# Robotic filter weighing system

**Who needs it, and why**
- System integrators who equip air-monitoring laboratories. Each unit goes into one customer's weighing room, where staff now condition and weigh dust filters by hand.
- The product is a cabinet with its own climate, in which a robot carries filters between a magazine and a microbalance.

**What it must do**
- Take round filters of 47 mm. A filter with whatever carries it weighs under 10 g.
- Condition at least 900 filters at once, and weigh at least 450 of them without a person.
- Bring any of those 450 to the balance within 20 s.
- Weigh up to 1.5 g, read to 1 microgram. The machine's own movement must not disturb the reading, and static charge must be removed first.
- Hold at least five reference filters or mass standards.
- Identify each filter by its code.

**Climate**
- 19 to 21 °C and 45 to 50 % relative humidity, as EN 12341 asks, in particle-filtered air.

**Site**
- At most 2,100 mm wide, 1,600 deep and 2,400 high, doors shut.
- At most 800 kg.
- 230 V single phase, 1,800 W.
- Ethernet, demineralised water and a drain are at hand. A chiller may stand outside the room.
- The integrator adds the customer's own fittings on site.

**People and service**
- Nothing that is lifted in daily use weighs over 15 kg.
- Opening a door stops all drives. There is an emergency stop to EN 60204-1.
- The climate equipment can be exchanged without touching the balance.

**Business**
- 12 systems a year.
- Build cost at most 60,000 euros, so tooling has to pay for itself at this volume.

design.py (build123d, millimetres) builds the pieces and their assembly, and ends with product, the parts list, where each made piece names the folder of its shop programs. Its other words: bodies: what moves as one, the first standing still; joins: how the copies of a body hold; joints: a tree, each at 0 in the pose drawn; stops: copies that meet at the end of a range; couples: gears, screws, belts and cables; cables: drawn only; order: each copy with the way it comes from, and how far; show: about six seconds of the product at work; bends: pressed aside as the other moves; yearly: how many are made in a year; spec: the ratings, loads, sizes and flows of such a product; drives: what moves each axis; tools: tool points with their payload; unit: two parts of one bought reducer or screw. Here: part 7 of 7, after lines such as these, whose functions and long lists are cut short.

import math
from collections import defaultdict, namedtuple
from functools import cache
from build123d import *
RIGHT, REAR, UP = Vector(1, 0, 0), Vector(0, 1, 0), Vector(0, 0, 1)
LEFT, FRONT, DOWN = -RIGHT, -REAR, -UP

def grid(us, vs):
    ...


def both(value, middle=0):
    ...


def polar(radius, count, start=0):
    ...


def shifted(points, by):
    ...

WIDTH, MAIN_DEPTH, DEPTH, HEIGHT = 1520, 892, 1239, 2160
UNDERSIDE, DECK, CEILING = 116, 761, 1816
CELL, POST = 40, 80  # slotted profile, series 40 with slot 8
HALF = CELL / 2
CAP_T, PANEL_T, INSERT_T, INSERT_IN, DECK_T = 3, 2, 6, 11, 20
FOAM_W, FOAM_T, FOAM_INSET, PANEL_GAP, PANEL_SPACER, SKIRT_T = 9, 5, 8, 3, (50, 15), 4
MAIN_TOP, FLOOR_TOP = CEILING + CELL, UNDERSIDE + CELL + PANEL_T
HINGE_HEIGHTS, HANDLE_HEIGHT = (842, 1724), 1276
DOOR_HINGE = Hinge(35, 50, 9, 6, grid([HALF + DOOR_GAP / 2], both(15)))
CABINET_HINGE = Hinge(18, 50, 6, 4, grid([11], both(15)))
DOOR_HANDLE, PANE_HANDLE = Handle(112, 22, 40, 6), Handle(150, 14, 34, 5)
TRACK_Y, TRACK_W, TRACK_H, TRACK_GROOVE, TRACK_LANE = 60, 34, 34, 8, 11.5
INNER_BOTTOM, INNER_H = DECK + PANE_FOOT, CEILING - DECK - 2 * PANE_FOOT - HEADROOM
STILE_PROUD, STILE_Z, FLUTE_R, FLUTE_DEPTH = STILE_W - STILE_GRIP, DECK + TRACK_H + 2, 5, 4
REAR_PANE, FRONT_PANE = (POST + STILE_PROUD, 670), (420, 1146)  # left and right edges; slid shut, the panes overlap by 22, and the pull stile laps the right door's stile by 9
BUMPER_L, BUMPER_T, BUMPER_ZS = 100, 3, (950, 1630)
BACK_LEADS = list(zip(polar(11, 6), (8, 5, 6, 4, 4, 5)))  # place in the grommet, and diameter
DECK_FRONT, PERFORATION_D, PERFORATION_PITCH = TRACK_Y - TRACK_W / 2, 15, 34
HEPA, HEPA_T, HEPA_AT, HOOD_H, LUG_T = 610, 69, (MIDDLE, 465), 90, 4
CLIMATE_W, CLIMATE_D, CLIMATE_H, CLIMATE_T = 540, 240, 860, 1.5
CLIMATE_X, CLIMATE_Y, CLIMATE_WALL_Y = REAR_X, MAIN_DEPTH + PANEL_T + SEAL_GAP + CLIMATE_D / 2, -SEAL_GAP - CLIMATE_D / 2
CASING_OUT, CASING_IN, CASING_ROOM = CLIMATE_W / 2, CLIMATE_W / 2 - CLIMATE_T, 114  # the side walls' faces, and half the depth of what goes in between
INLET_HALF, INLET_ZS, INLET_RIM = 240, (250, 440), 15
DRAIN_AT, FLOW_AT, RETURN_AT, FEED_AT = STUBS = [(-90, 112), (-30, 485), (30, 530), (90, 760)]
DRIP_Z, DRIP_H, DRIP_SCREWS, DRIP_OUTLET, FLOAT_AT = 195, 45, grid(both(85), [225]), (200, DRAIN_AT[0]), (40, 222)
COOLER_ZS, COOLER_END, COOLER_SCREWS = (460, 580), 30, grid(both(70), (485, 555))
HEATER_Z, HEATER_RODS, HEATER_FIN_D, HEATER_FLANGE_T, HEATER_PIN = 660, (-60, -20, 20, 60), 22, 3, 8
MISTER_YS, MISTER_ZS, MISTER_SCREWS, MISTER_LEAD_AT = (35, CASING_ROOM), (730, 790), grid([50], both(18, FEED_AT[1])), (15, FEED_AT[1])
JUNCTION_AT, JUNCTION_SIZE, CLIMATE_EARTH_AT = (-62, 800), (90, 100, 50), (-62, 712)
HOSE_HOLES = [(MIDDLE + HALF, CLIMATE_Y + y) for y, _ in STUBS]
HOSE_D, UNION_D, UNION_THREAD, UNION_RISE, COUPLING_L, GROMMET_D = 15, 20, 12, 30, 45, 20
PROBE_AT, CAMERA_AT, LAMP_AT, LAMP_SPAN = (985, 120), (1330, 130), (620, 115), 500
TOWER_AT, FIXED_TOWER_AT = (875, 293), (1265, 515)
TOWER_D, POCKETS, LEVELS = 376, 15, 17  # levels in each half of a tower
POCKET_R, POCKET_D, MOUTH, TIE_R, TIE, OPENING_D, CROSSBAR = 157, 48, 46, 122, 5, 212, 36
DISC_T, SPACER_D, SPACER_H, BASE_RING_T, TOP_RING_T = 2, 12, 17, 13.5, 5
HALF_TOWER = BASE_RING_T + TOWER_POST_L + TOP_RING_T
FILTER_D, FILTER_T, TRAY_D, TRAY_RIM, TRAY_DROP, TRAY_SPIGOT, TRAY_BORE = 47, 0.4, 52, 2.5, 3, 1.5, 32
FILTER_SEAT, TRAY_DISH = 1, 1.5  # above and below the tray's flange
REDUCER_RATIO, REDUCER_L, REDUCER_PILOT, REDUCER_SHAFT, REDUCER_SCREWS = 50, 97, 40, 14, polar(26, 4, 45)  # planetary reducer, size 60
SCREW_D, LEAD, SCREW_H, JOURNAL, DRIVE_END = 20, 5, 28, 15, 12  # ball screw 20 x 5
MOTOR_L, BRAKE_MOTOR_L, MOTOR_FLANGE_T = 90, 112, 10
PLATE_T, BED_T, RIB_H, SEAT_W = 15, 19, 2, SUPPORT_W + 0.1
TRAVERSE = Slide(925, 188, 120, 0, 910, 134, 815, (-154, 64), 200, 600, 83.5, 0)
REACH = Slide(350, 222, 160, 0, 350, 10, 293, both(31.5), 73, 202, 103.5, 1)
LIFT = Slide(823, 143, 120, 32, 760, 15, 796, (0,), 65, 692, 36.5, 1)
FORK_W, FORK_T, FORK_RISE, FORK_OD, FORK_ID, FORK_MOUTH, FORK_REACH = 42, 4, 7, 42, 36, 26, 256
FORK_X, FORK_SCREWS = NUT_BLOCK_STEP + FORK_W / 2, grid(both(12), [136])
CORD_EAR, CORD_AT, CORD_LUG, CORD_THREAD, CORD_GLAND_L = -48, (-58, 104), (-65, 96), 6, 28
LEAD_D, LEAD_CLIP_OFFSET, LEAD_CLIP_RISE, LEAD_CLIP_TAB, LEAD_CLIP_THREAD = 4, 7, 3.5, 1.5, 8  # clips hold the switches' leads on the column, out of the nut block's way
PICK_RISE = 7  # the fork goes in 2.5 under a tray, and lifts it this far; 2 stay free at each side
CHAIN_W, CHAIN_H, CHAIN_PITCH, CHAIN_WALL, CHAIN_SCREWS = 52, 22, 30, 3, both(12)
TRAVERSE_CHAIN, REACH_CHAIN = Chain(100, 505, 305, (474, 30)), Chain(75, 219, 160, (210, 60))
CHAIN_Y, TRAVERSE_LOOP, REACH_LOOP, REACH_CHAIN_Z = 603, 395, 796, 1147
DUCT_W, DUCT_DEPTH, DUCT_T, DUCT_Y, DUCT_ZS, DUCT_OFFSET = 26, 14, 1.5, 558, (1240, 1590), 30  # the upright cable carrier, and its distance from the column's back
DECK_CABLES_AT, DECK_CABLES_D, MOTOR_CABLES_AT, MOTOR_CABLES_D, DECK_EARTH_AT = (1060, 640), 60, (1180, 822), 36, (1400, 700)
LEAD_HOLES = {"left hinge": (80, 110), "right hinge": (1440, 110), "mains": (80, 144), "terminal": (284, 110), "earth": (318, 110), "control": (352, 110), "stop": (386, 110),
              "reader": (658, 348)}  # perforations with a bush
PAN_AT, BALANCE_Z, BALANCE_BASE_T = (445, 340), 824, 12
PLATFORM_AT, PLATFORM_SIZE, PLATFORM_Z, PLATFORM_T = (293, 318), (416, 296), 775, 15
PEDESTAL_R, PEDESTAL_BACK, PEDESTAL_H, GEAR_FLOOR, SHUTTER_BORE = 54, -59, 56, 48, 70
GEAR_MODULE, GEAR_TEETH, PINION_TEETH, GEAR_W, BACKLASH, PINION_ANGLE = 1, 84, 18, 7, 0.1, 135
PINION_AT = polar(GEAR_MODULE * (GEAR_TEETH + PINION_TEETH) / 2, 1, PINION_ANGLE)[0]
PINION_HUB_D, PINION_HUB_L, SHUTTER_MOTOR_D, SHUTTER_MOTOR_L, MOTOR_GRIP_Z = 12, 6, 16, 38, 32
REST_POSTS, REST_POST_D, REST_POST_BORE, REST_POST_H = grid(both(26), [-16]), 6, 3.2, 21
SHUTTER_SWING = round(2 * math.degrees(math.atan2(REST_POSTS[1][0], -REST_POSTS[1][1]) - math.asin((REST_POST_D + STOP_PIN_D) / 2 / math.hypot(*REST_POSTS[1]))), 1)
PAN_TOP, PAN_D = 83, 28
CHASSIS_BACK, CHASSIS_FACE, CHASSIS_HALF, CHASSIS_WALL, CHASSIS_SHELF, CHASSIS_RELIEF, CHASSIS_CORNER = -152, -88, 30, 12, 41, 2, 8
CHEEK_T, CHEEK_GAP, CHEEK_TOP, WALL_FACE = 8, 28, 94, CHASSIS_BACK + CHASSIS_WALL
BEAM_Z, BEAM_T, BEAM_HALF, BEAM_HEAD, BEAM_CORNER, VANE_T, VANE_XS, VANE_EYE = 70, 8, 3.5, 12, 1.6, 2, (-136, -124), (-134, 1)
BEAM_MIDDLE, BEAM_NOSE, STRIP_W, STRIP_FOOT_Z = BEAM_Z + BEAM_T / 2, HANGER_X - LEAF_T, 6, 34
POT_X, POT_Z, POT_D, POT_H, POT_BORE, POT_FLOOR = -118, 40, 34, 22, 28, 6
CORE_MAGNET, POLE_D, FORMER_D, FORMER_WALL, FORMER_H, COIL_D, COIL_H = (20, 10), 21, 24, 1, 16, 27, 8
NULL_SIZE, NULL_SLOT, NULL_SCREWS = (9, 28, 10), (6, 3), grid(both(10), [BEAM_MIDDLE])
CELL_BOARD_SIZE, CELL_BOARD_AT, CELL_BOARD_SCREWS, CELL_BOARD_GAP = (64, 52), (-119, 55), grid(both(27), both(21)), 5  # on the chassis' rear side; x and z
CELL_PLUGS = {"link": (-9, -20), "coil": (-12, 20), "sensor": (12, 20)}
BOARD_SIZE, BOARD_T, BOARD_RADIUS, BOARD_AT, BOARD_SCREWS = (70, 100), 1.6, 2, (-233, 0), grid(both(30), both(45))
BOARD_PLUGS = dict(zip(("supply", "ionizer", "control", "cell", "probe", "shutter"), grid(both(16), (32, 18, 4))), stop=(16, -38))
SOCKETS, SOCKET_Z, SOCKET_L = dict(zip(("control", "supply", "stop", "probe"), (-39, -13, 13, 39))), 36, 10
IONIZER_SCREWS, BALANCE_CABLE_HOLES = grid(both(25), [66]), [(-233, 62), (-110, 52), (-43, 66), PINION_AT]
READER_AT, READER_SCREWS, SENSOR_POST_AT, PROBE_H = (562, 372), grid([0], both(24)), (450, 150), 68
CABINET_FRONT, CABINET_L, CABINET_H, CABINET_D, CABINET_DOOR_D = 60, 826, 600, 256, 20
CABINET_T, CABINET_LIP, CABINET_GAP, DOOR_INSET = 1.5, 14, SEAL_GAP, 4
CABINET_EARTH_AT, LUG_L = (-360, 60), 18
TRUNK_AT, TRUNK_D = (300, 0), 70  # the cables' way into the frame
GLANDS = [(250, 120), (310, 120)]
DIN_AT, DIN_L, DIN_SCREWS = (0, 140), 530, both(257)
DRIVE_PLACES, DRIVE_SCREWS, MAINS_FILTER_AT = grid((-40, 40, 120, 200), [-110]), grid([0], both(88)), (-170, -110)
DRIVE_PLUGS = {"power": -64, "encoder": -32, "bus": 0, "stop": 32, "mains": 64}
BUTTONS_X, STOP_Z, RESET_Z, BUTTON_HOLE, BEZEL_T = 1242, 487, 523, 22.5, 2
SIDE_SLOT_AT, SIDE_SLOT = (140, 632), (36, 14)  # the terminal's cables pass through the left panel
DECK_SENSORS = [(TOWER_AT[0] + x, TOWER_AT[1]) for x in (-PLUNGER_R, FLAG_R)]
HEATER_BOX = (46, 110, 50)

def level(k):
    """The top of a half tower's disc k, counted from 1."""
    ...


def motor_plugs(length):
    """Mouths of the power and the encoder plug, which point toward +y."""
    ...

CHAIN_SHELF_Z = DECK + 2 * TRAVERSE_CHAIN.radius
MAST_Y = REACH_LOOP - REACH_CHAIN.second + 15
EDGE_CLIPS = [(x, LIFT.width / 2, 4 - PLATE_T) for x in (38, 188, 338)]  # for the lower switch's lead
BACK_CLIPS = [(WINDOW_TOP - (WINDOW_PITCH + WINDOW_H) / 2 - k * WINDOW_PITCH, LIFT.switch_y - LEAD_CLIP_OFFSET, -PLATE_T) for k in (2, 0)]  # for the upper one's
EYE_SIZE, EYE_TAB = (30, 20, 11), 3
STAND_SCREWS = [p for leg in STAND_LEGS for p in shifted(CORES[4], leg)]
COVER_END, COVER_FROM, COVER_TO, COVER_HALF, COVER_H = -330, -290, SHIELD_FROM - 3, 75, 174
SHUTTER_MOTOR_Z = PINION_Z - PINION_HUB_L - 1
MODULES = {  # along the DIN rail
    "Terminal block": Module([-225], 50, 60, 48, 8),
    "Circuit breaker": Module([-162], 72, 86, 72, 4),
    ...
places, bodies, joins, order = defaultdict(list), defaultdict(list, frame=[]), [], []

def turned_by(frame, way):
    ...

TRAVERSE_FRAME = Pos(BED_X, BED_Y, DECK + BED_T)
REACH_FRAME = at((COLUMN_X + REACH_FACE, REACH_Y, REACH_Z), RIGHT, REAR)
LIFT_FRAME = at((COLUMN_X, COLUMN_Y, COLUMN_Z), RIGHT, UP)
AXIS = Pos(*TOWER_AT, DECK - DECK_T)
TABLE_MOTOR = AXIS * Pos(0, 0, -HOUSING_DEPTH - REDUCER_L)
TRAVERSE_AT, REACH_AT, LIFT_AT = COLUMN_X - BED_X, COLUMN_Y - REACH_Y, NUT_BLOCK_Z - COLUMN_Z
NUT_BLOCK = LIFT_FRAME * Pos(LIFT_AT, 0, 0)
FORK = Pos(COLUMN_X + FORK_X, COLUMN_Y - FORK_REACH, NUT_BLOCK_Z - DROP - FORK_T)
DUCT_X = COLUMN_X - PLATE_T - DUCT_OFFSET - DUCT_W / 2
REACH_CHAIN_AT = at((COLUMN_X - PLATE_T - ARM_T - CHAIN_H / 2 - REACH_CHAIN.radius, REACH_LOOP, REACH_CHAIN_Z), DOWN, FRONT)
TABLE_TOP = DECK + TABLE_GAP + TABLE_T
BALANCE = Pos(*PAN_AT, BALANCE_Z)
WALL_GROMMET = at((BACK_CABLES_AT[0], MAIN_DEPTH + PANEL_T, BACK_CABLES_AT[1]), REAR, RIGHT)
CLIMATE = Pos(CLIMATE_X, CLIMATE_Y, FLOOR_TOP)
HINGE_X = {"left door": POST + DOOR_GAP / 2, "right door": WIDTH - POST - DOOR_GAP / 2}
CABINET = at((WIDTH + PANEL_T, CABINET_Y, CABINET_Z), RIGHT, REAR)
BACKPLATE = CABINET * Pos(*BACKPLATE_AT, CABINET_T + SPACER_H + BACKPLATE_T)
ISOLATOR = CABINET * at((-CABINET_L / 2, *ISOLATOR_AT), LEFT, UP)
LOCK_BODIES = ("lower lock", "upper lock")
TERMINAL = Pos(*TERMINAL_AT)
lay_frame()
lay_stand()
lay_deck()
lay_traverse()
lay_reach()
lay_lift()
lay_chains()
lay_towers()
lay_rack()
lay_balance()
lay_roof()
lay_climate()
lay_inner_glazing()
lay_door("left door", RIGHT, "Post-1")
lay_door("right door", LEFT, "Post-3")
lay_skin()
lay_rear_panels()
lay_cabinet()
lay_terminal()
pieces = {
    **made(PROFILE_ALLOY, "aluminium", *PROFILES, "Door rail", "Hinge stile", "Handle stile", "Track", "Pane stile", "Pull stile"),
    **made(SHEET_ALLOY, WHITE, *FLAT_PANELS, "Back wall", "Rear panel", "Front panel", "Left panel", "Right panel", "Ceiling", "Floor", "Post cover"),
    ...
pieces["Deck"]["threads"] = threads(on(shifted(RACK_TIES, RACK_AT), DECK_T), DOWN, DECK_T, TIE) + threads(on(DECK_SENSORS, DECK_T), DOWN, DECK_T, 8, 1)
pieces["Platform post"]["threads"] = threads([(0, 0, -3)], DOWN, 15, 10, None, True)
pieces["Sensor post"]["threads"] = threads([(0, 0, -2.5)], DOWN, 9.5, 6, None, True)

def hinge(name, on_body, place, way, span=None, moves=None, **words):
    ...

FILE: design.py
def slide_joint(name, on_body, moves, slide, frame, position):
    return {"name": name, "type": "slide", "on": on_body, "moves": moves, "at": list((frame * Pos(position, 0, SCREW_H)).position),
            "axis": [round(v) for v in turned_by(frame, RIGHT)], "range": [slide.first - position, slide.first + slide.travel - position]}

def pane_joint(name, edges, lane, left, right):
    """It slides from post to post; left and right are what lies between its glass and the posts."""
    return {"name": name, "type": "slide", "on": "frame", "moves": name, "at": [sum(edges) / 2, lane, INNER_BOTTOM], "axis": [1, 0, 0],
            "range": [POST + left - edges[0], WIDTH - POST - right - edges[1]]}


TO_TOWER, TO_PAN = TOWER_AT[0] - FORK.position.X, PAN_AT[0] - FORK.position.X
IN_TOWER, IN_BALANCE = TOWER_AT[1] + POCKET_R - FORK.position.Y, PAN_AT[1] - FORK.position.Y
FLANGE_Z = FORK.position.Z + FORK_RISE + TRAY_DROP
ON_REST = BALANCE_Z + PEDESTAL_H + REST_POST_H + DISC_T - FLANGE_Z
ON_PAN = BALANCE_Z + PAN_TOP - FILTER_SEAT - FLANGE_Z
OVER_PAN = 16  # the fork passes 2 over the pan
ON_DISC = TABLE_TOP + HALF_TOWER + level(9) - FLANGE_Z

joints = [
    slide_joint("traverse", "frame", "carriage", TRAVERSE, TRAVERSE_FRAME, TRAVERSE_AT),
    slide_joint("reach", "carriage", "column", REACH, REACH_FRAME, REACH_AT) | {"after": {"traverse": TO_PAN, "lift": ON_DISC}},  # it goes right out only beside the tower
    slide_joint("lift", "column", "fork", LIFT, LIFT_FRAME, LIFT_AT),
    hinge("turntable", "frame", AXIS, UP),
    hinge("shutter", "frame", BALANCE * Pos(0, 0, GEAR_FLOOR + GEAR_W / 2), UP, [0, SHUTTER_SWING]),
    hinge("traverse screw", "frame", places["Fixed bearings"][0], RIGHT),
    hinge("reach screw", "carriage", places["Fixed bearings"][1], REAR),
    hinge("lift screw", "column", places["Fixed bearings"][2], UP),
    hinge("reach rotor", "carriage", places["Servo rotor"][2], REAR),
    hinge("lift rotor", "column", places["Brake rotor"][0], UP),
    hinge("turntable rotor", "frame", TABLE_MOTOR, UP),
    hinge("pinion", "frame", places["Shutter shaft"][0], UP),
    hinge("left door", "frame", Pos(HINGE_X["left door"], -DOOR_HINGE.thick, HINGE_HEIGHTS[0]), DOWN, [0, 180], holds_by=["Door hinge leaf-1", "Door hinge base-1"]),
    hinge("right door", "frame", Pos(HINGE_X["right door"], -DOOR_HINGE.thick, HINGE_HEIGHTS[0]), UP, [0, 180], holds_by=["Door hinge leaf-2", "Door hinge base-2"]),
    pane_joint("front pane", FRONT_PANE, TRACK_Y - TRACK_LANE, BUMPER_T, STILE_PROUD + PANE_HANDLE.rise),
    pane_joint("rear pane", REAR_PANE, TRACK_Y + TRACK_LANE, STILE_PROUD, STILE_PROUD),
    hinge("cabinet door", "frame", places["Cabinet hinge base"][0] * Pos(0, 0, CABINET_HINGE.thick), UP, [0, 180], after=dict.fromkeys(LOCK_BODIES, 90)),
    *(hinge(body, "cabinet door", place, RIGHT, holds_by=[f"Lock cam-{k + 1}", "Cabinet-1"]) for k, (body, place) in enumerate(zip(LOCK_BODIES, places["Lock insert"]))),
]

THRUST, PEAK_THRUST = 700, 2100  # 0.64 and 1.9 Nm on a lead of 5, at 88 per cent

ORANGE, GREY, DARK, EARTH = "#e8701a rubber", "grey rubber", "black rubber", "#9cc020 rubber"


def cable(d, finish, frame, **more):
    """For each body, the points that the cable passes and the way that it runs there; between them it bends freely."""
    through = [[body, [round(v, 1) for v in point], [round(v, 3) for v in Vector(way).normalized()]] for body, marks in {"frame": frame, **more}.items() for point, way in marks]
    return {"d": d, "finish": finish, "through": through}


def turn(corner, before, after, radius=30):
    return [(Vector(corner) - before * radius, before), (Vector(corner) + after * radius, after)]


def arch(a, b, out, crown):
    """Out of a and back into b, over a crown at this level."""
    middle, span = (a + b) / 2, b - a
    return [(a, out), (middle + out * (crown - middle.dot(out)), span - out * span.dot(out)), (b, -out)]


def backward(marks):
    return [(point, -Vector(way)) for point, way in marks[::-1]]


def pole(name, k, side=-1, number=0):
    """A terminal of a module on the DIN rail, on its upper or lower shoulder."""
    xs, width, height, depth, poles = MODULES[name]
    return (BACKPLATE * Pos(DIN_AT[0] + xs[number] + (k + 0.5 - poles / 2) * width / poles, DIN_AT[1] + side * (height / 2 - 8), depth - 18)).position


def drive_plug(k, kind):
    return (BACKPLATE * Pos(DRIVE_PLACES[k][0] - 8, DRIVE_PLACES[k][1] + DRIVE_PLUGS[kind], 149)).position


def filter_lug(side):
    return (BACKPLATE * Pos(MAINS_FILTER_AT[0], MAINS_FILTER_AT[1] + side * 70, 30)).position


def jumper(d, finish, a, b):
    """A lead between two terminals in the cabinet."""
    return cable(d, finish, arch(a, b, RIGHT, max(a.X, b.X) + 4 * d + 34))


TRUNK = (CABINET * Pos(*TRUNK_AT, 0)).position
trunk_lanes = iter(sorted(grid(range(-27, 28, 9), range(-27, 28, 9)), key=lambda lane: math.hypot(*lane)))


def outward(terminal):
    """From a terminal in the cabinet, through the next free lane of the trunk grommet."""
    lane = TRUNK + Vector(0, *next(trunk_lanes))
    return arch(terminal, lane, RIGHT, 1745 - (lane.Z - TRUNK.Z) / 2)


def servo_plug(motor, k):
    piece, _, number = motor.rpartition("-")
    mouth = places[piece][int(number) - 1] * Pos(motor_plugs(BRAKE_MOTOR_L if piece == "Brake motor" else MOTOR_L)[k])
    return mouth.position, turned_by(mouth, FRONT)


def through_deck(x, y, way=UP, z=DECK - DECK_T / 2):
    return (x, y, z), way


LOWER_RUN, UPPER_RUN = DECK + CHAIN_H / 2, CHAIN_SHELF_Z + CHAIN_H / 2
DECK_MOUTH, SHELF_MOUTH = TRAVERSE_LOOP + TRAVERSE_CHAIN.first, TRAVERSE_LOOP + TRAVERSE_CHAIN.second
RISER_X, (MAST_RUN, COLUMN_RUN) = SHELF_MOUTH + 29, both(REACH_CHAIN.radius, REACH_CHAIN_AT.position.X)
MAST_MOUTH, COLUMN_MOUTH = REACH_LOOP - REACH_CHAIN.second, REACH_LOOP - REACH_CHAIN.first


def traverse_bend(lane, layer=0):
    """The ends of the traverse chain's bend, on the deck and on the carriage."""
    return ((DECK_MOUTH - TRAVERSE_CHAIN.straight[0], CHAIN_Y + lane, LOWER_RUN + layer), LEFT), ((SHELF_MOUTH - TRAVERSE_CHAIN.straight[1], CHAIN_Y + lane, UPPER_RUN - layer), RIGHT)


def reach_bend(lane, layer=0):
    return ((MAST_RUN + layer, MAST_MOUTH + REACH_CHAIN.straight[1], REACH_CHAIN_Z + lane), REAR), ((COLUMN_RUN - layer, COLUMN_MOUTH + REACH_CHAIN.straight[0], REACH_CHAIN_Z + lane), FRONT)


def to_carriage(d, finish, terminal, lane, layer, way, **more):
    """Up through the deck and along the traverse chain; on the carriage it turns up, and goes its way."""
    low, high = traverse_bend(lane, layer)
    deck = [through_deck(DECK_CABLES_AT[0] + 8 + 2 * layer, DECK_CABLES_AT[1] + lane), ((DECK_MOUTH + 15, *low[0][1:]), LEFT), low]
    return cable(d, finish, outward(terminal) + deck, carriage=[high, *turn((RISER_X + layer, *high[0][1:]), RIGHT, UP, 26), *way], **more)


def to_column(d, finish, terminal, lane, layer, way, **more):
    """On through the reach chain, and up from its mouth."""
    near, far = reach_bend(-lane - 6, layer)
    rise = turn((near[0][0], CHAIN_Y + lane, near[0][2]), UP, REAR, 26)
    return to_carriage(d, finish, terminal, lane, layer, [*rise, near], column=[far, *turn((far[0][0], COLUMN_MOUTH - 30 + lane / 2, far[0][2]), FRONT, UP, 26), *way], **more)


def up_the_carrier(k):
    """And back from its top into a plug of the lift motor."""
    (plug, way), x, y = servo_plug("Brake motor-1", k), DUCT_X + 4.5 - 9 * k, DUCT_Y + DUCT_T + 5
    return [((x, y, DUCT_ZS[0] - 5), UP), *turn((x, y, plug.Z), UP, REAR), (plug - way * 20, way), (plug, way)]


wall_lanes = iter(BACK_LEADS)


def to_rear(terminal):
    """On through the next free lane of the back wall's grommet."""
    lane, _ = next(wall_lanes)
    return [*outward(terminal), *(((WALL_GROMMET * Pos(*lane, z)).position, REAR) for z in (-8, 6))]


def lug(k, piece="Earth lug"):
    place = places[piece][k] * Pos(LUG_L, 0, 2.6)
    return place.position, turned_by(place, LEFT)


def from_roof(d, finish, terminal, x, z, *way):
    """Up the rear module and forward over the ceiling."""
    return cable(d, finish, [*to_rear(terminal), ((x, CLIMATE_Y, DECK), UP), *turn((x, CLIMATE_Y, z), UP, FRONT, 60), *way])


def up_into_balance(x, y, way):
    """Between platform and base, and up through a hole in the base."""
    return turn((PAN_AT[0] + x, PAN_AT[1] + y, PLATFORM_Z + PLATFORM_T + 5), way, UP, 13)


def to_board(name, start):
    """From this point under the cover, over the board and down into a plug."""
    plug = (BALANCE * Pos(*BOARD_AT, REST_POST_H + BOARD_T + 2) * Pos(*BOARD_PLUGS[name], 0)).position
    return arch(start, plug, UP, BALANCE_Z + 95 - BOARD_PLUGS[name][1] / 2)


def in_balance(name, hole, *end):
    under, (rise, _) = up_into_balance(*shifted([polar(4.6, 3)[hole - 1]], BALANCE_CABLE_HOLES[0])[0], LEFT)
    return cable(4, GREY, [*backward([under, (rise, UP), *to_board(name, rise + UP * 20)]), *up_into_balance(*BALANCE_CABLE_HOLES[hole], RIGHT), *placed(BALANCE, *end)])


def cell_plug(name, height):
    """A point over a plug of the cell's board, in the balance's frame."""
    x, z = CELL_PLUGS[name]
    return Vector(CELL_BOARD_AT[0] - x, CHASSIS_HALF + CELL_BOARD_GAP + BOARD_T + height, CELL_BOARD_AT[1] + z)


def in_cell(d, finish, name, *start, pin=0):
    """Over the board's upper edge, and round into a plug."""
    over = lambda height, rise: cell_plug(name, height) + Vector(pin, 0, rise)
    return cable(d, finish, placed(BALANCE, *start, (over(0, 16), REAR), (over(16, 8), DOWN), (over(2, 0), FRONT)))


def coil_lead(pin):
    """It is glued along the beam, and leaves it at the pivot, where it pulls least."""
    x = CHASSIS_FACE - CHEEK_T - 6 + pin
    return in_cell(0.6, "#c9a23a rubber", "coil", ((POT_X + COIL_D / 2 - 1, BEAM_HALF + pin, BEAM_Z - FORMER_H + COIL_H), UP), ((x, BEAM_HALF + 2, BEAM_MIDDLE), UP), ((x - 1, 16, CHEEK_TOP - 4), REAR), pin=pin)


def socket(name, x):
    return (BALANCE * Pos(COVER_FROM + x, SOCKETS[name], SOCKET_Z)).position


def to_socket(name):
    """Along the platform's front, and round the balance's end."""
    mouth, lane = socket(name, -SOCKET_L), 8 * list(SOCKETS).index(name)
    corner = mouth + LEFT * (22 + lane)
    return [*turn((corner.X, 200 - lane, corner.Z), LEFT, REAR), *turn(corner, REAR, RIGHT, 18), (mouth, RIGHT)]


def placed(frame, *marks):
    """Points and ways that are given in this frame."""
    return [((frame * Pos(point)).position, turned_by(frame, Vector(way))) for point, way in marks]


def hose(hole, z, *start):
    """From the climate unit down to its union in the floor, on which a worm clip holds it"""
    return cable(HOSE_D, "#2f6fb5 rubber", [*placed(CLIMATE, *start), *turn((*hole, FLOOR_TOP + z), RIGHT, DOWN, 70), ((*hole, FLOOR_TOP + UNION_RISE), DOWN)])


def junction(y, z, x=25):
    """A point on the climate unit's junction box, about the middle of its back."""
    return Vector(CASING_OUT + x, JUNCTION_AT[0] + y, JUNCTION_AT[1] + z)


def to_terminal(x, y):
    """Through the slot in the left panel, and round the post into a socket."""
    socket = (TERMINAL * Pos(x, 132, 14)).position
    return [((0, y, SIDE_SLOT_AT[1]), LEFT), ((-PANEL_GAP - SKIRT_T - 2, y, SIDE_SLOT_AT[1]), LEFT), ((x + 8, POST + 10, socket.Z), FRONT), ((x + 8, 10, socket.Z), FRONT), (socket + REAR * 25, FRONT), (socket, FRONT)]


def from_outside(k):
    x, y, z = (CABINET * Pos(GLANDS[k][0], -CABINET_H / 2, GLANDS[k][1])).position
    return [((x, MAIN_DEPTH - 10, 5), FRONT), ((x, y, z - 30), UP), ((x, y, z + 12), UP)]


def to_hinge(x, side):
    return [through_deck(*LEAD_HOLES[f"{side} hinge"]), ((x, POST + 4, HINGE_HEIGHTS[0]), FRONT), ((x, 0, HINGE_HEIGHTS[0]), FRONT)]


IO = "Motion controller"
SERVO_PLUGS = list(enumerate(("power", "encoder")))
ISOLATOR_BACK, ADAPTER = (ISOLATOR * Pos(0, 0, -CABINET_T - 64)).position, places["Power adapter"][0].position + UP * 15
HOMES, LIMITS = ([place.position for place in places[name]] for name in ("Home switch", "Limit switch"))
EDGE_LANE = (LIFT.width / 2 + LEAD_CLIP_RISE, EDGE_CLIPS[0][2] + LEAD_CLIP_OFFSET)  # y and z of the leads in their clips
BACK_LANE = (LIFT.switch_y, -PLATE_T - LEAD_CLIP_RISE)
ARM_GLAND, FORK_GLAND = (place.position for place in places["Cord gland"])
SENSOR = (NUT_BLOCK * Pos(*CORD_AT, FORK_X - EYE_SIZE[2] / 2)).position
BOX_SIDE, BOX_END, BOX_LID = JUNCTION_SIZE[0] / 2, JUNCTION_SIZE[1] / 2, JUNCTION_SIZE[2]
PAST_TABLE = ((1000, 100, 590), LEFT)  # under the deck, along the front

# Supply rails
#   230 V, 8 A: mains cord 3 x 1.5, isolator, residual-current breaker. C10 feeds the terminals (climate unit, fan, power adapter);
#     C6 feeds the 24 V supply and, through the mains filter and two contactors in series, the four drives.
#   24 V, 5 A: power supply, for controller, safety relay, contactor coils, the drives' logic, network switch, brake, sensors, reader, lamp and camera.
#   12 V, 3.3 A: power adapter, for the terminal and the balance board (cell board, ionizer, shutter motor); the boards make 5 V for probe, null sensor and force coil.
#   Earth: the cord's earth core goes to the terminals, whose feet bond rail and backplate. From there one lead each goes to the cabinet's stud, its door's stud,
#     the frame, the deck, the balance and the turntable's sprung contact. Serrated anchors and hammer nuts bite through the anodising, and so bond the profiles;
#     each panel that comes off is bonded by its screws, on seats that are masked from the powder. Motors and fan have an earth core; that of the climate unit goes on from its junction box to the casing's stud, the heater and the humidifier.
#   In the junction box, two solid-state relays switch heater (3.3 A) and humidifier (0.7 A) for the controller, which also reads the drip tray's float switch.
# Drives 1 to 4: turntable, traverse, reach, lift. Each has an orange power cable (4 x 0.75, 4.8 A peak), an orange encoder cable, and a lead from the safety relay
#   with both channels of safe torque off and the 24 V that keeps its encoder counting. The lift's power cable also holds the brake's pair, which is fed through
#   the relay's delayed contact. Reach and lift cables run in the chains.
# Controller inputs: three home and three limit switches, table switch, filter sensor, code reader, climate probe, and the safety relay's state. Outputs: lamp, climate unit,
#   and an RS-485 line to the cell board and the balance board, whose H-bridge homes the shutter on its stop and counts its encoder.
#   Camera and terminal hang on the network switch; the terminal reads, zeroes and adjusts the weigh cell through the controller, against a mass standard from the reference rack.
# The stop button and both hinge switches open two channels of the safety relay. At once it cuts the 12 V of shutter motor and ionizer, and has the drives brake;
#   50 ms later it takes off their torque, closes the lift's brake and drops both contactors. The blue button resets it, if both mirror contacts are closed.
cables = [
    cable(9, DARK, [*from_outside(0), ((1755, 500, 200), FRONT), (ISOLATOR_BACK + RIGHT * 16, FRONT)]),
    cable(6, DARK, [(ISOLATOR_BACK + LEFT * 12, REAR), (pole("Circuit breaker", 0, 1), LEFT)]),
    jumper(6, DARK, pole("Circuit breaker", 1), pole("Terminal block", 4)),
    jumper(6, DARK, pole("Circuit breaker", 2), filter_lug(1)),
    jumper(5, DARK, pole("Circuit breaker", 3), pole("Power supply", 0)),
    jumper(6, DARK, filter_lug(-1), pole("Contactor", 0, 1)),
    jumper(6, DARK, pole("Contactor", 0), pole("Contactor", 0, 1, 1)),
    *(jumper(5, DARK, pole("Contactor", k, number=1), drive_plug(k, "mains")) for k in range(4)),
    *(jumper(4, GREY, pole("Power supply", k + 1, 1), pole(name, 0, 1)) for k, name in enumerate(("Network switch", IO))),
    jumper(4, GREY, pole("Power supply", 3, 1), pole("Safety relay", 0, 1)),
    *(jumper(4, GREY, pole("Safety relay", 1 + 2 * k, 1), pole("Contactor", 3, 1, k)) for k in range(2)),  # coil and mirror contact
    *(jumper(4, GREY, pole("Safety relay", 3 + k), drive_plug(k, "stop")) for k in range(4)),
    jumper(4, GREY, pole("Safety relay", 4, 1), pole(IO, 2, 1)),
    jumper(4, GREY, pole(IO, 8, 1), pole("Network switch", 1, 1)),
    *(jumper(4, GREY, pole(IO, k), drive_plug(k, "bus")) for k in range(4)),
    cable(3, EARTH, [(ISOLATOR_BACK + Vector(16, 30, -8), UP), (ISOLATOR_BACK + Vector(-60, 45, 5), LEFT), (pole("Terminal block", 0, 1), LEFT)]),
    cable(3, EARTH, [(pole("Terminal block", 1, 1), RIGHT), lug(3)]),
    cable(3, EARTH, [(pole("Terminal block", 5), RIGHT), ((1700, 780, 330), REAR), ((1778, 845, 335), RIGHT)], **{"cabinet door": [lug(4)]}),
    cable(3, EARTH, [*outward(pole("Terminal block", 6)), ((DECK_EARTH_AT[0], DECK_EARTH_AT[1] - 70, 660), UP), lug(0)]),
    cable(3, EARTH, [*outward(pole("Terminal block", 2, 1)), ((1450, 650, 520), FRONT), lug(0, "Frame lug")]),
    cable(3, EARTH, [*outward(pole("Terminal block", 3, 1)), PAST_TABLE, through_deck(*LEAD_HOLES["earth"]), ((262, 220, 835), REAR), lug(1)]),
    cable(6, GREY, [*from_outside(1), ((1735, 730, 360), UP), (pole("Network switch", 1), LEFT)]),
    *(cable(8, ORANGE, [*outward(drive_plug(0, kind)), servo_plug("Servo motor-1", k)]) for k, kind in SERVO_PLUGS),
    *(cable(8, ORANGE, [*outward(drive_plug(1, kind)), through_deck(MOTOR_CABLES_AT[0] + 9 - 18 * k, MOTOR_CABLES_AT[1] + 6), ((1160 - 20 * k, 852, 835), LEFT), servo_plug("Servo motor-2", k)]) for k, kind in SERVO_PLUGS),
    *(to_carriage(8, ORANGE, drive_plug(2, kind), 4.5 + 9 * k, -3, [servo_plug("Servo motor-3", k)]) for k, kind in SERVO_PLUGS),
    *(to_column(8, ORANGE, drive_plug(3, kind), -4.5 - 9 * k, -3, up_the_carrier(k)) for k, kind in SERVO_PLUGS),
    to_carriage(4, DARK, pole(IO, 4), 14, 5, [((RISER_X + 5, MAST_Y - 5, 1105), REAR), (HOMES[1] + Vector(7, -35, 40), REAR), (HOMES[1] + Vector(7, 0, 5), DOWN)]),
    to_carriage(4, DARK, pole(IO, 14), 8, 5, [((RISER_X + 12, 580, 1105), FRONT), (LIMITS[1] + Vector(7, 0, 5), DOWN)]),
    # The upper switch's lead runs up the column's back and through its top window
    to_column(4, DARK, pole(IO, 5), -2, 5, [*placed(LIFT_FRAME, ((400, 90, -42), (0.6, -1, 0.1)), *(((x + end, *BACK_LANE), RIGHT) for x, _, _ in BACK_CLIPS for end in both(6)), ((730, LIFT.switch_y, 7), RIGHT)),
                                            (HOMES[2] + Vector(7, 0, -11), UP)]),
    # The lower one's runs down the column's front edge, and round the stop block
    to_column(4, DARK, pole(IO, 15), -16, 5, [*placed(LIFT_FRAME, ((380, 205, -8), (0, -1, 0.3)), *turn((380, *EDGE_LANE), FRONT, LEFT, 20), *(((x, *EDGE_LANE), LEFT) for x, _, _ in EDGE_CLIPS[::-1]),
                                                       ((18, 76, 2), (-1, 0, 0.5)), ((5, 60, 7), FRONT), ((22, 42, 7), (1, -0.2, 0))), (LIMITS[2] + Vector(7, -2, -11), UP)]),
    # Between its glands the sensor's lead is a spiral cord, drawn smooth
    to_column(4, DARK, pole(IO, 6), -9, 5, [*turn(ARM_GLAND + LEFT * 34, REAR, RIGHT, 14), (ARM_GLAND, RIGHT), *turn(ARM_GLAND + RIGHT * (CORD_GLAND_L + 12), RIGHT, REAR, 12)],
              fork=[*turn(FORK_GLAND + LEFT * (CORD_GLAND_L + 12), REAR, RIGHT, 12), (SENSOR, RIGHT)]),
    *(cable(4, DARK, [*outward(terminal), through_deck(MOTOR_CABLES_AT[0], MOTOR_CABLES_AT[1] + lane, z=DECK), ((1130, 869 + lane, 775), LEFT), (switch + Vector(40, 29 + lane, 7), LEFT), (switch + Vector(0, 5, 7), FRONT)])
      for terminal, lane, switch in ((pole(IO, 7), 11, HOMES[0]), (pole(IO, 15, 1), 4, LIMITS[0]))),
    cable(4, DARK, [*outward(pole(IO, 8)), ((*DECK_SENSORS[1], DECK - 45), UP)]),
    cable(3, EARTH, [*outward(pole("Terminal block", 0)), ((*DECK_SENSORS[0], DECK - 38), UP)]),
    cable(4, DARK, [*outward(pole(IO, 9)), through_deck(*LEAD_HOLES["reader"]), ((READER_AT[0] + 20, 360, DECK + 15), LEFT)]),
    *(cable(4, GREY, [*outward(pole("Safety relay", *terminal)), ((BUTTONS_X, 50 - PANEL_GAP - SKIRT_T - BEZEL_T, z), FRONT)]) for terminal, z in (((0, -1), STOP_Z), ((2, 1), RESET_Z))),
    cable(4, GREY, [*outward(pole("Safety relay", 1)), PAST_TABLE, ((200, 95, 600), LEFT), *to_hinge(POST - HALF, "left")]),
    cable(4, GREY, [*outward(pole("Safety relay", 2)), *to_hinge(WIDTH - POST + HALF, "right")]),
    cable(8, DARK, [*to_rear(pole("Terminal block", 1)), *placed(CLIMATE, (junction(-20, 20, BOX_LID), LEFT))]),
    cable(5, GREY, [*to_rear(pole(IO, 10)), *placed(CLIMATE, (junction(20, 20, BOX_LID), LEFT))]),
    cable(6, DARK, placed(CLIMATE, (junction(25, -BOX_END), DOWN), ((CASING_OUT + 25, JUNCTION_AT[0] + 25, HEATER_Z + HEATER_BOX[2] / 2), DOWN))),
    cable(3, EARTH, [*placed(CLIMATE, (junction(0, -BOX_END, 8), DOWN)), lug(2)]),
    cable(5, DARK, placed(CLIMATE, (junction(BOX_SIDE, -20, 40), REAR), *turn((CASING_OUT + 24, *MISTER_LEAD_AT), DOWN + REAR * 0.3, LEFT, 16)[1:], *turn((CASING_IN - 24, *MISTER_LEAD_AT), LEFT, REAR, 18),
                          ((CASING_IN - 24, MISTER_YS[0], MISTER_LEAD_AT[1]), REAR))),
    cable(4, GREY, placed(CLIMATE, ((CASING_IN + 12, *FLOAT_AT), RIGHT), ((CASING_OUT + 25, -CLIMATE_D / 2 + 15, INLET_ZS[1]), UP), ((CASING_OUT + 45, -CLIMATE_D / 2 + 15, COOLER_ZS[1]), UP), (junction(-30, -BOX_END, 35), UP))),
    hose(HOSE_HOLES[0], DRAIN_AT[1], ((*DRIP_OUTLET, DRIP_Z - UNION_THREAD - 22), DOWN), *turn((DRIP_OUTLET[0], *DRAIN_AT), DOWN, RIGHT, 45)),
    *(hose(hole, z, ((CASING_OUT + COUPLING_L, y, z), RIGHT)) for hole, (y, z) in zip(HOSE_HOLES[1:], STUBS[1:])),
    from_roof(6, DARK, pole("Terminal block", 2), 1330, 2032, ((HEPA_AT[0] + 175, HEPA_AT[1], 2032), LEFT)),
    from_roof(4, GREY, pole(IO, 11), 1345, 1930, ((PROBE_AT[0] + 160, PROBE_AT[1], 1905), LEFT), ((*PROBE_AT, MAIN_TOP + 12), DOWN)),
    from_roof(4, GREY, pole(IO, 12), 1360, 1942, ((1200, 95, 1912), LEFT), ((LAMP_AT[0] + 60, LAMP_AT[1], 1900), LEFT), ((*LAMP_AT, MAIN_TOP - 2.5), DOWN)),
    from_roof(5, GREY, pole("Network switch", 0), 1315, 1954, ((CAMERA_AT[0], CAMERA_AT[1] + 90, 1920), FRONT), ((*CAMERA_AT, MAIN_TOP + 12), DOWN)),
    cable(6, DARK, [*outward(pole("Terminal block", 3)), PAST_TABLE, ((130, 105, 590), LEFT), ((70, 130, 670), UP), through_deck(*LEAD_HOLES["mains"], z=DECK - 4), (ADAPTER + Vector(-60, 9, 0), RIGHT)]),
    cable(5, GREY, [*outward(pole("Network switch", 2)), PAST_TABLE, ((100, 110, 620), LEFT), *to_terminal(-50, SIDE_SLOT_AT[0] + 6)]),
    cable(4, DARK, [(ADAPTER + Vector(60, -12, 0), RIGHT), through_deck(*LEAD_HOLES["terminal"], DOWN, DECK - 6), ((100, 115, 635), LEFT), *to_terminal(-30, SIDE_SLOT_AT[0] - 6)]),

    cable(4, GREY, [(ADAPTER + Vector(60, 12, 0), RIGHT), ((290, 160, 820), UP), *to_socket("supply")]),
    *(cable(4, GREY, [*outward(terminal), PAST_TABLE, through_deck(*LEAD_HOLES[name]), ((LEAD_HOLES[name][0] - 60, 180, 870), LEFT), *to_socket(name)])
      for name, terminal in (("control", pole(IO, 13)), ("stop", pole("Safety relay", 5, 1)))),
    cable(4, GREY, [((SENSOR_POST_AT[0] + 28, SENSOR_POST_AT[1], DECK + PROBE_H), RIGHT), ((505, 178, 840), REAR), ((470, 205, 850), LEFT), *to_socket("probe")]),
    *(cable(3, GREY, [(socket(name, SOCKET_L), RIGHT), *to_board(name, socket(name, SOCKET_L + 14) + UP * 14)]) for name in SOCKETS),
    in_balance("cell", 1, *turn((*BALANCE_CABLE_HOLES[1], cell_plug("link", 0).Z), UP, FRONT, 12), (cell_plug("link", 2), FRONT)),
    in_balance("ionizer", 2, ((*BALANCE_CABLE_HOLES[2], 0), UP)),
    in_balance("shutter", 3, ((*PINION_AT, SHUTTER_MOTOR_Z - SHUTTER_MOTOR_L), UP)),
    in_cell(2, GREY, "sensor", ((WALL_FACE + 5, NULL_SCREWS[1][0], BEAM_MIDDLE + NULL_SIZE[2] / 2), UP)),
    *map(coil_lead, both(1)),
    # The links that roll through a chain's bend are drawn as its two side bands
    *(cable(12, DARK, [low], carriage=[high]) for low, high in map(traverse_bend, both(CHAIN_W / 2 - 2))),
    *(cable(12, DARK, [], carriage=[near], column=[far]) for near, far in map(reach_bend, both(CHAIN_W / 2 - 2))),
]

product = {
    "name": "Robotic filter weighing system",
    "yearly": 12,
    "pieces": pieces,
    "bodies": bodies,
    "joins": joins,
    "joints": joints,
    "stops": [
        *({"joint": joint["name"], "at": end, "between": pair} for joint, pairs in zip(joints, ((["Ball nut-1", "Buffer-2"], ["Ball nut-1", "Buffer-1"]),
          (["Ball nut-2", "Buffer-4"], ["Ball nut-2", "Buffer-3"]), (["Nut block-1", "Buffer-6"], ["Ball nut-3", "Buffer-5"]))) for end, pair in zip(joint["range"], pairs)),
        *({"joint": "shutter", "at": end, "between": ["Dowel 3x12-1", f"Rest post-{k}"]} for k, end in enumerate((0, SHUTTER_SWING), 1)),
        {"joint": "left door", "at": 0, "between": ["Strike-1", "Magnet-1"]},
        {"joint": "right door", "at": 0, "between": ["Strike-3", "Magnet-2"]},
    ],
    "bends": [["Meeting seal-1", name] for name in ("Handle stile-2", *[cap for cap in bodies["right door"] if cap.startswith("End cap")][::2])],
    "couples": [
        *({"follows": f"{axis} screw", "drive": axis, "ratio": -360 / LEAD, "between": [f"{axis.title()} screw-1", f"Ball nut-{k + 1}"], "unit": True} for k, axis in enumerate(("traverse", "reach", "lift"))),
        *({"follows": f"{axis} rotor", "drive": f"{axis} screw", "between": [f"Motor pulley-{k + 1}", f"Screw pulley-{k + 1}"], "belt": f"Belt-{k + 1}"} for k, axis in enumerate(("reach", "lift"))),
        {"follows": "turntable rotor", "drive": "turntable", "ratio": REDUCER_RATIO, "between": ["Reducer input-1", "Reducer output-1"], "unit": True},
        {"follows": "pinion", "drive": "shutter", "ratio": -GEAR_TEETH / PINION_TEETH, "between": ["Pinion-1", "Shutter-1"]},
    ],
    "drives": [
        {"joint": "traverse", "by": ["Servo motor-2", "Servo rotor-2"], "rated": THRUST, "peak": PEAK_THRUST, "speed": 250},
        {"joint": "reach", "by": ["Servo motor-3", "Servo rotor-3"], "rated": THRUST, "peak": PEAK_THRUST, "speed": 150},
        {"joint": "lift", "by": ["Brake motor-1", "Brake rotor-1"], "rated": THRUST - 55, "peak": PEAK_THRUST - 55, "speed": 200, "brake": True},  # less the drag of the screw's own brake
        {"joint": "turntable", "by": ["Servo motor-1", "Servo rotor-1"], "rated": 25, "peak": 40, "speed": 30},  # the reducer's ratings, to which the drive is limited
        {"joint": "shutter", "by": ["Shutter motor-1", "Shutter shaft-1"], "rated": 0.25, "peak": 0.5, "speed": 90},
    ],
    "tools": [{"on": "Fork-1", "at": list(FORK.position + UP * FORK_RISE), "payload_kg": 0.01}],
    "cables": cables,
    "order": order,
    "show": [
        {"move": {"traverse": TO_PAN, "lift": ON_REST + OVER_PAN, "shutter": SHUTTER_SWING}, "seconds": 1.9},
        {"move": {"reach": IN_BALANCE}, "seconds": 1.3},
        {"move": {"lift": ON_PAN + 0.1}, "seconds": 0.3},
        {"move": {"lift": ON_REST + OVER_PAN}, "seconds": 0.3},
        {"move": {"reach": 0}, "seconds": 1.3},
        {"move": {"traverse": TO_TOWER, "lift": ON_DISC + PICK_RISE, "shutter": 0, "turntable": 3 * 360 / POCKETS}, "seconds": 2.4},
        {"move": {"reach": IN_TOWER}, "seconds": 0.6},
        {"move": {"lift": ON_DISC + 0.1}, "seconds": 0.3},
    ],
    "spec": {"size": [1900, 1410, HEIGHT], "grams": 700000, "volts": 230, "watts": 1800, "hot": {"Air heater-1": 120},
             "flows": [{"of": "air", "bar": 0.002, "in": [*HEPA_AT, MAIN_TOP - 5], "out": [CLIMATE_X, CLIMATE_Y, FLOOR_TOP + sum(INLET_ZS) / 2], "bore": PERFORATION_D - 1},
                       {"of": "air", "bar": 0.002, "in": [CLIMATE_X, CLIMATE_Y, FLOOR_TOP + CLIMATE_H], "out": [*HEPA_AT, HEIGHT - 60], "bore": 60}]},
}
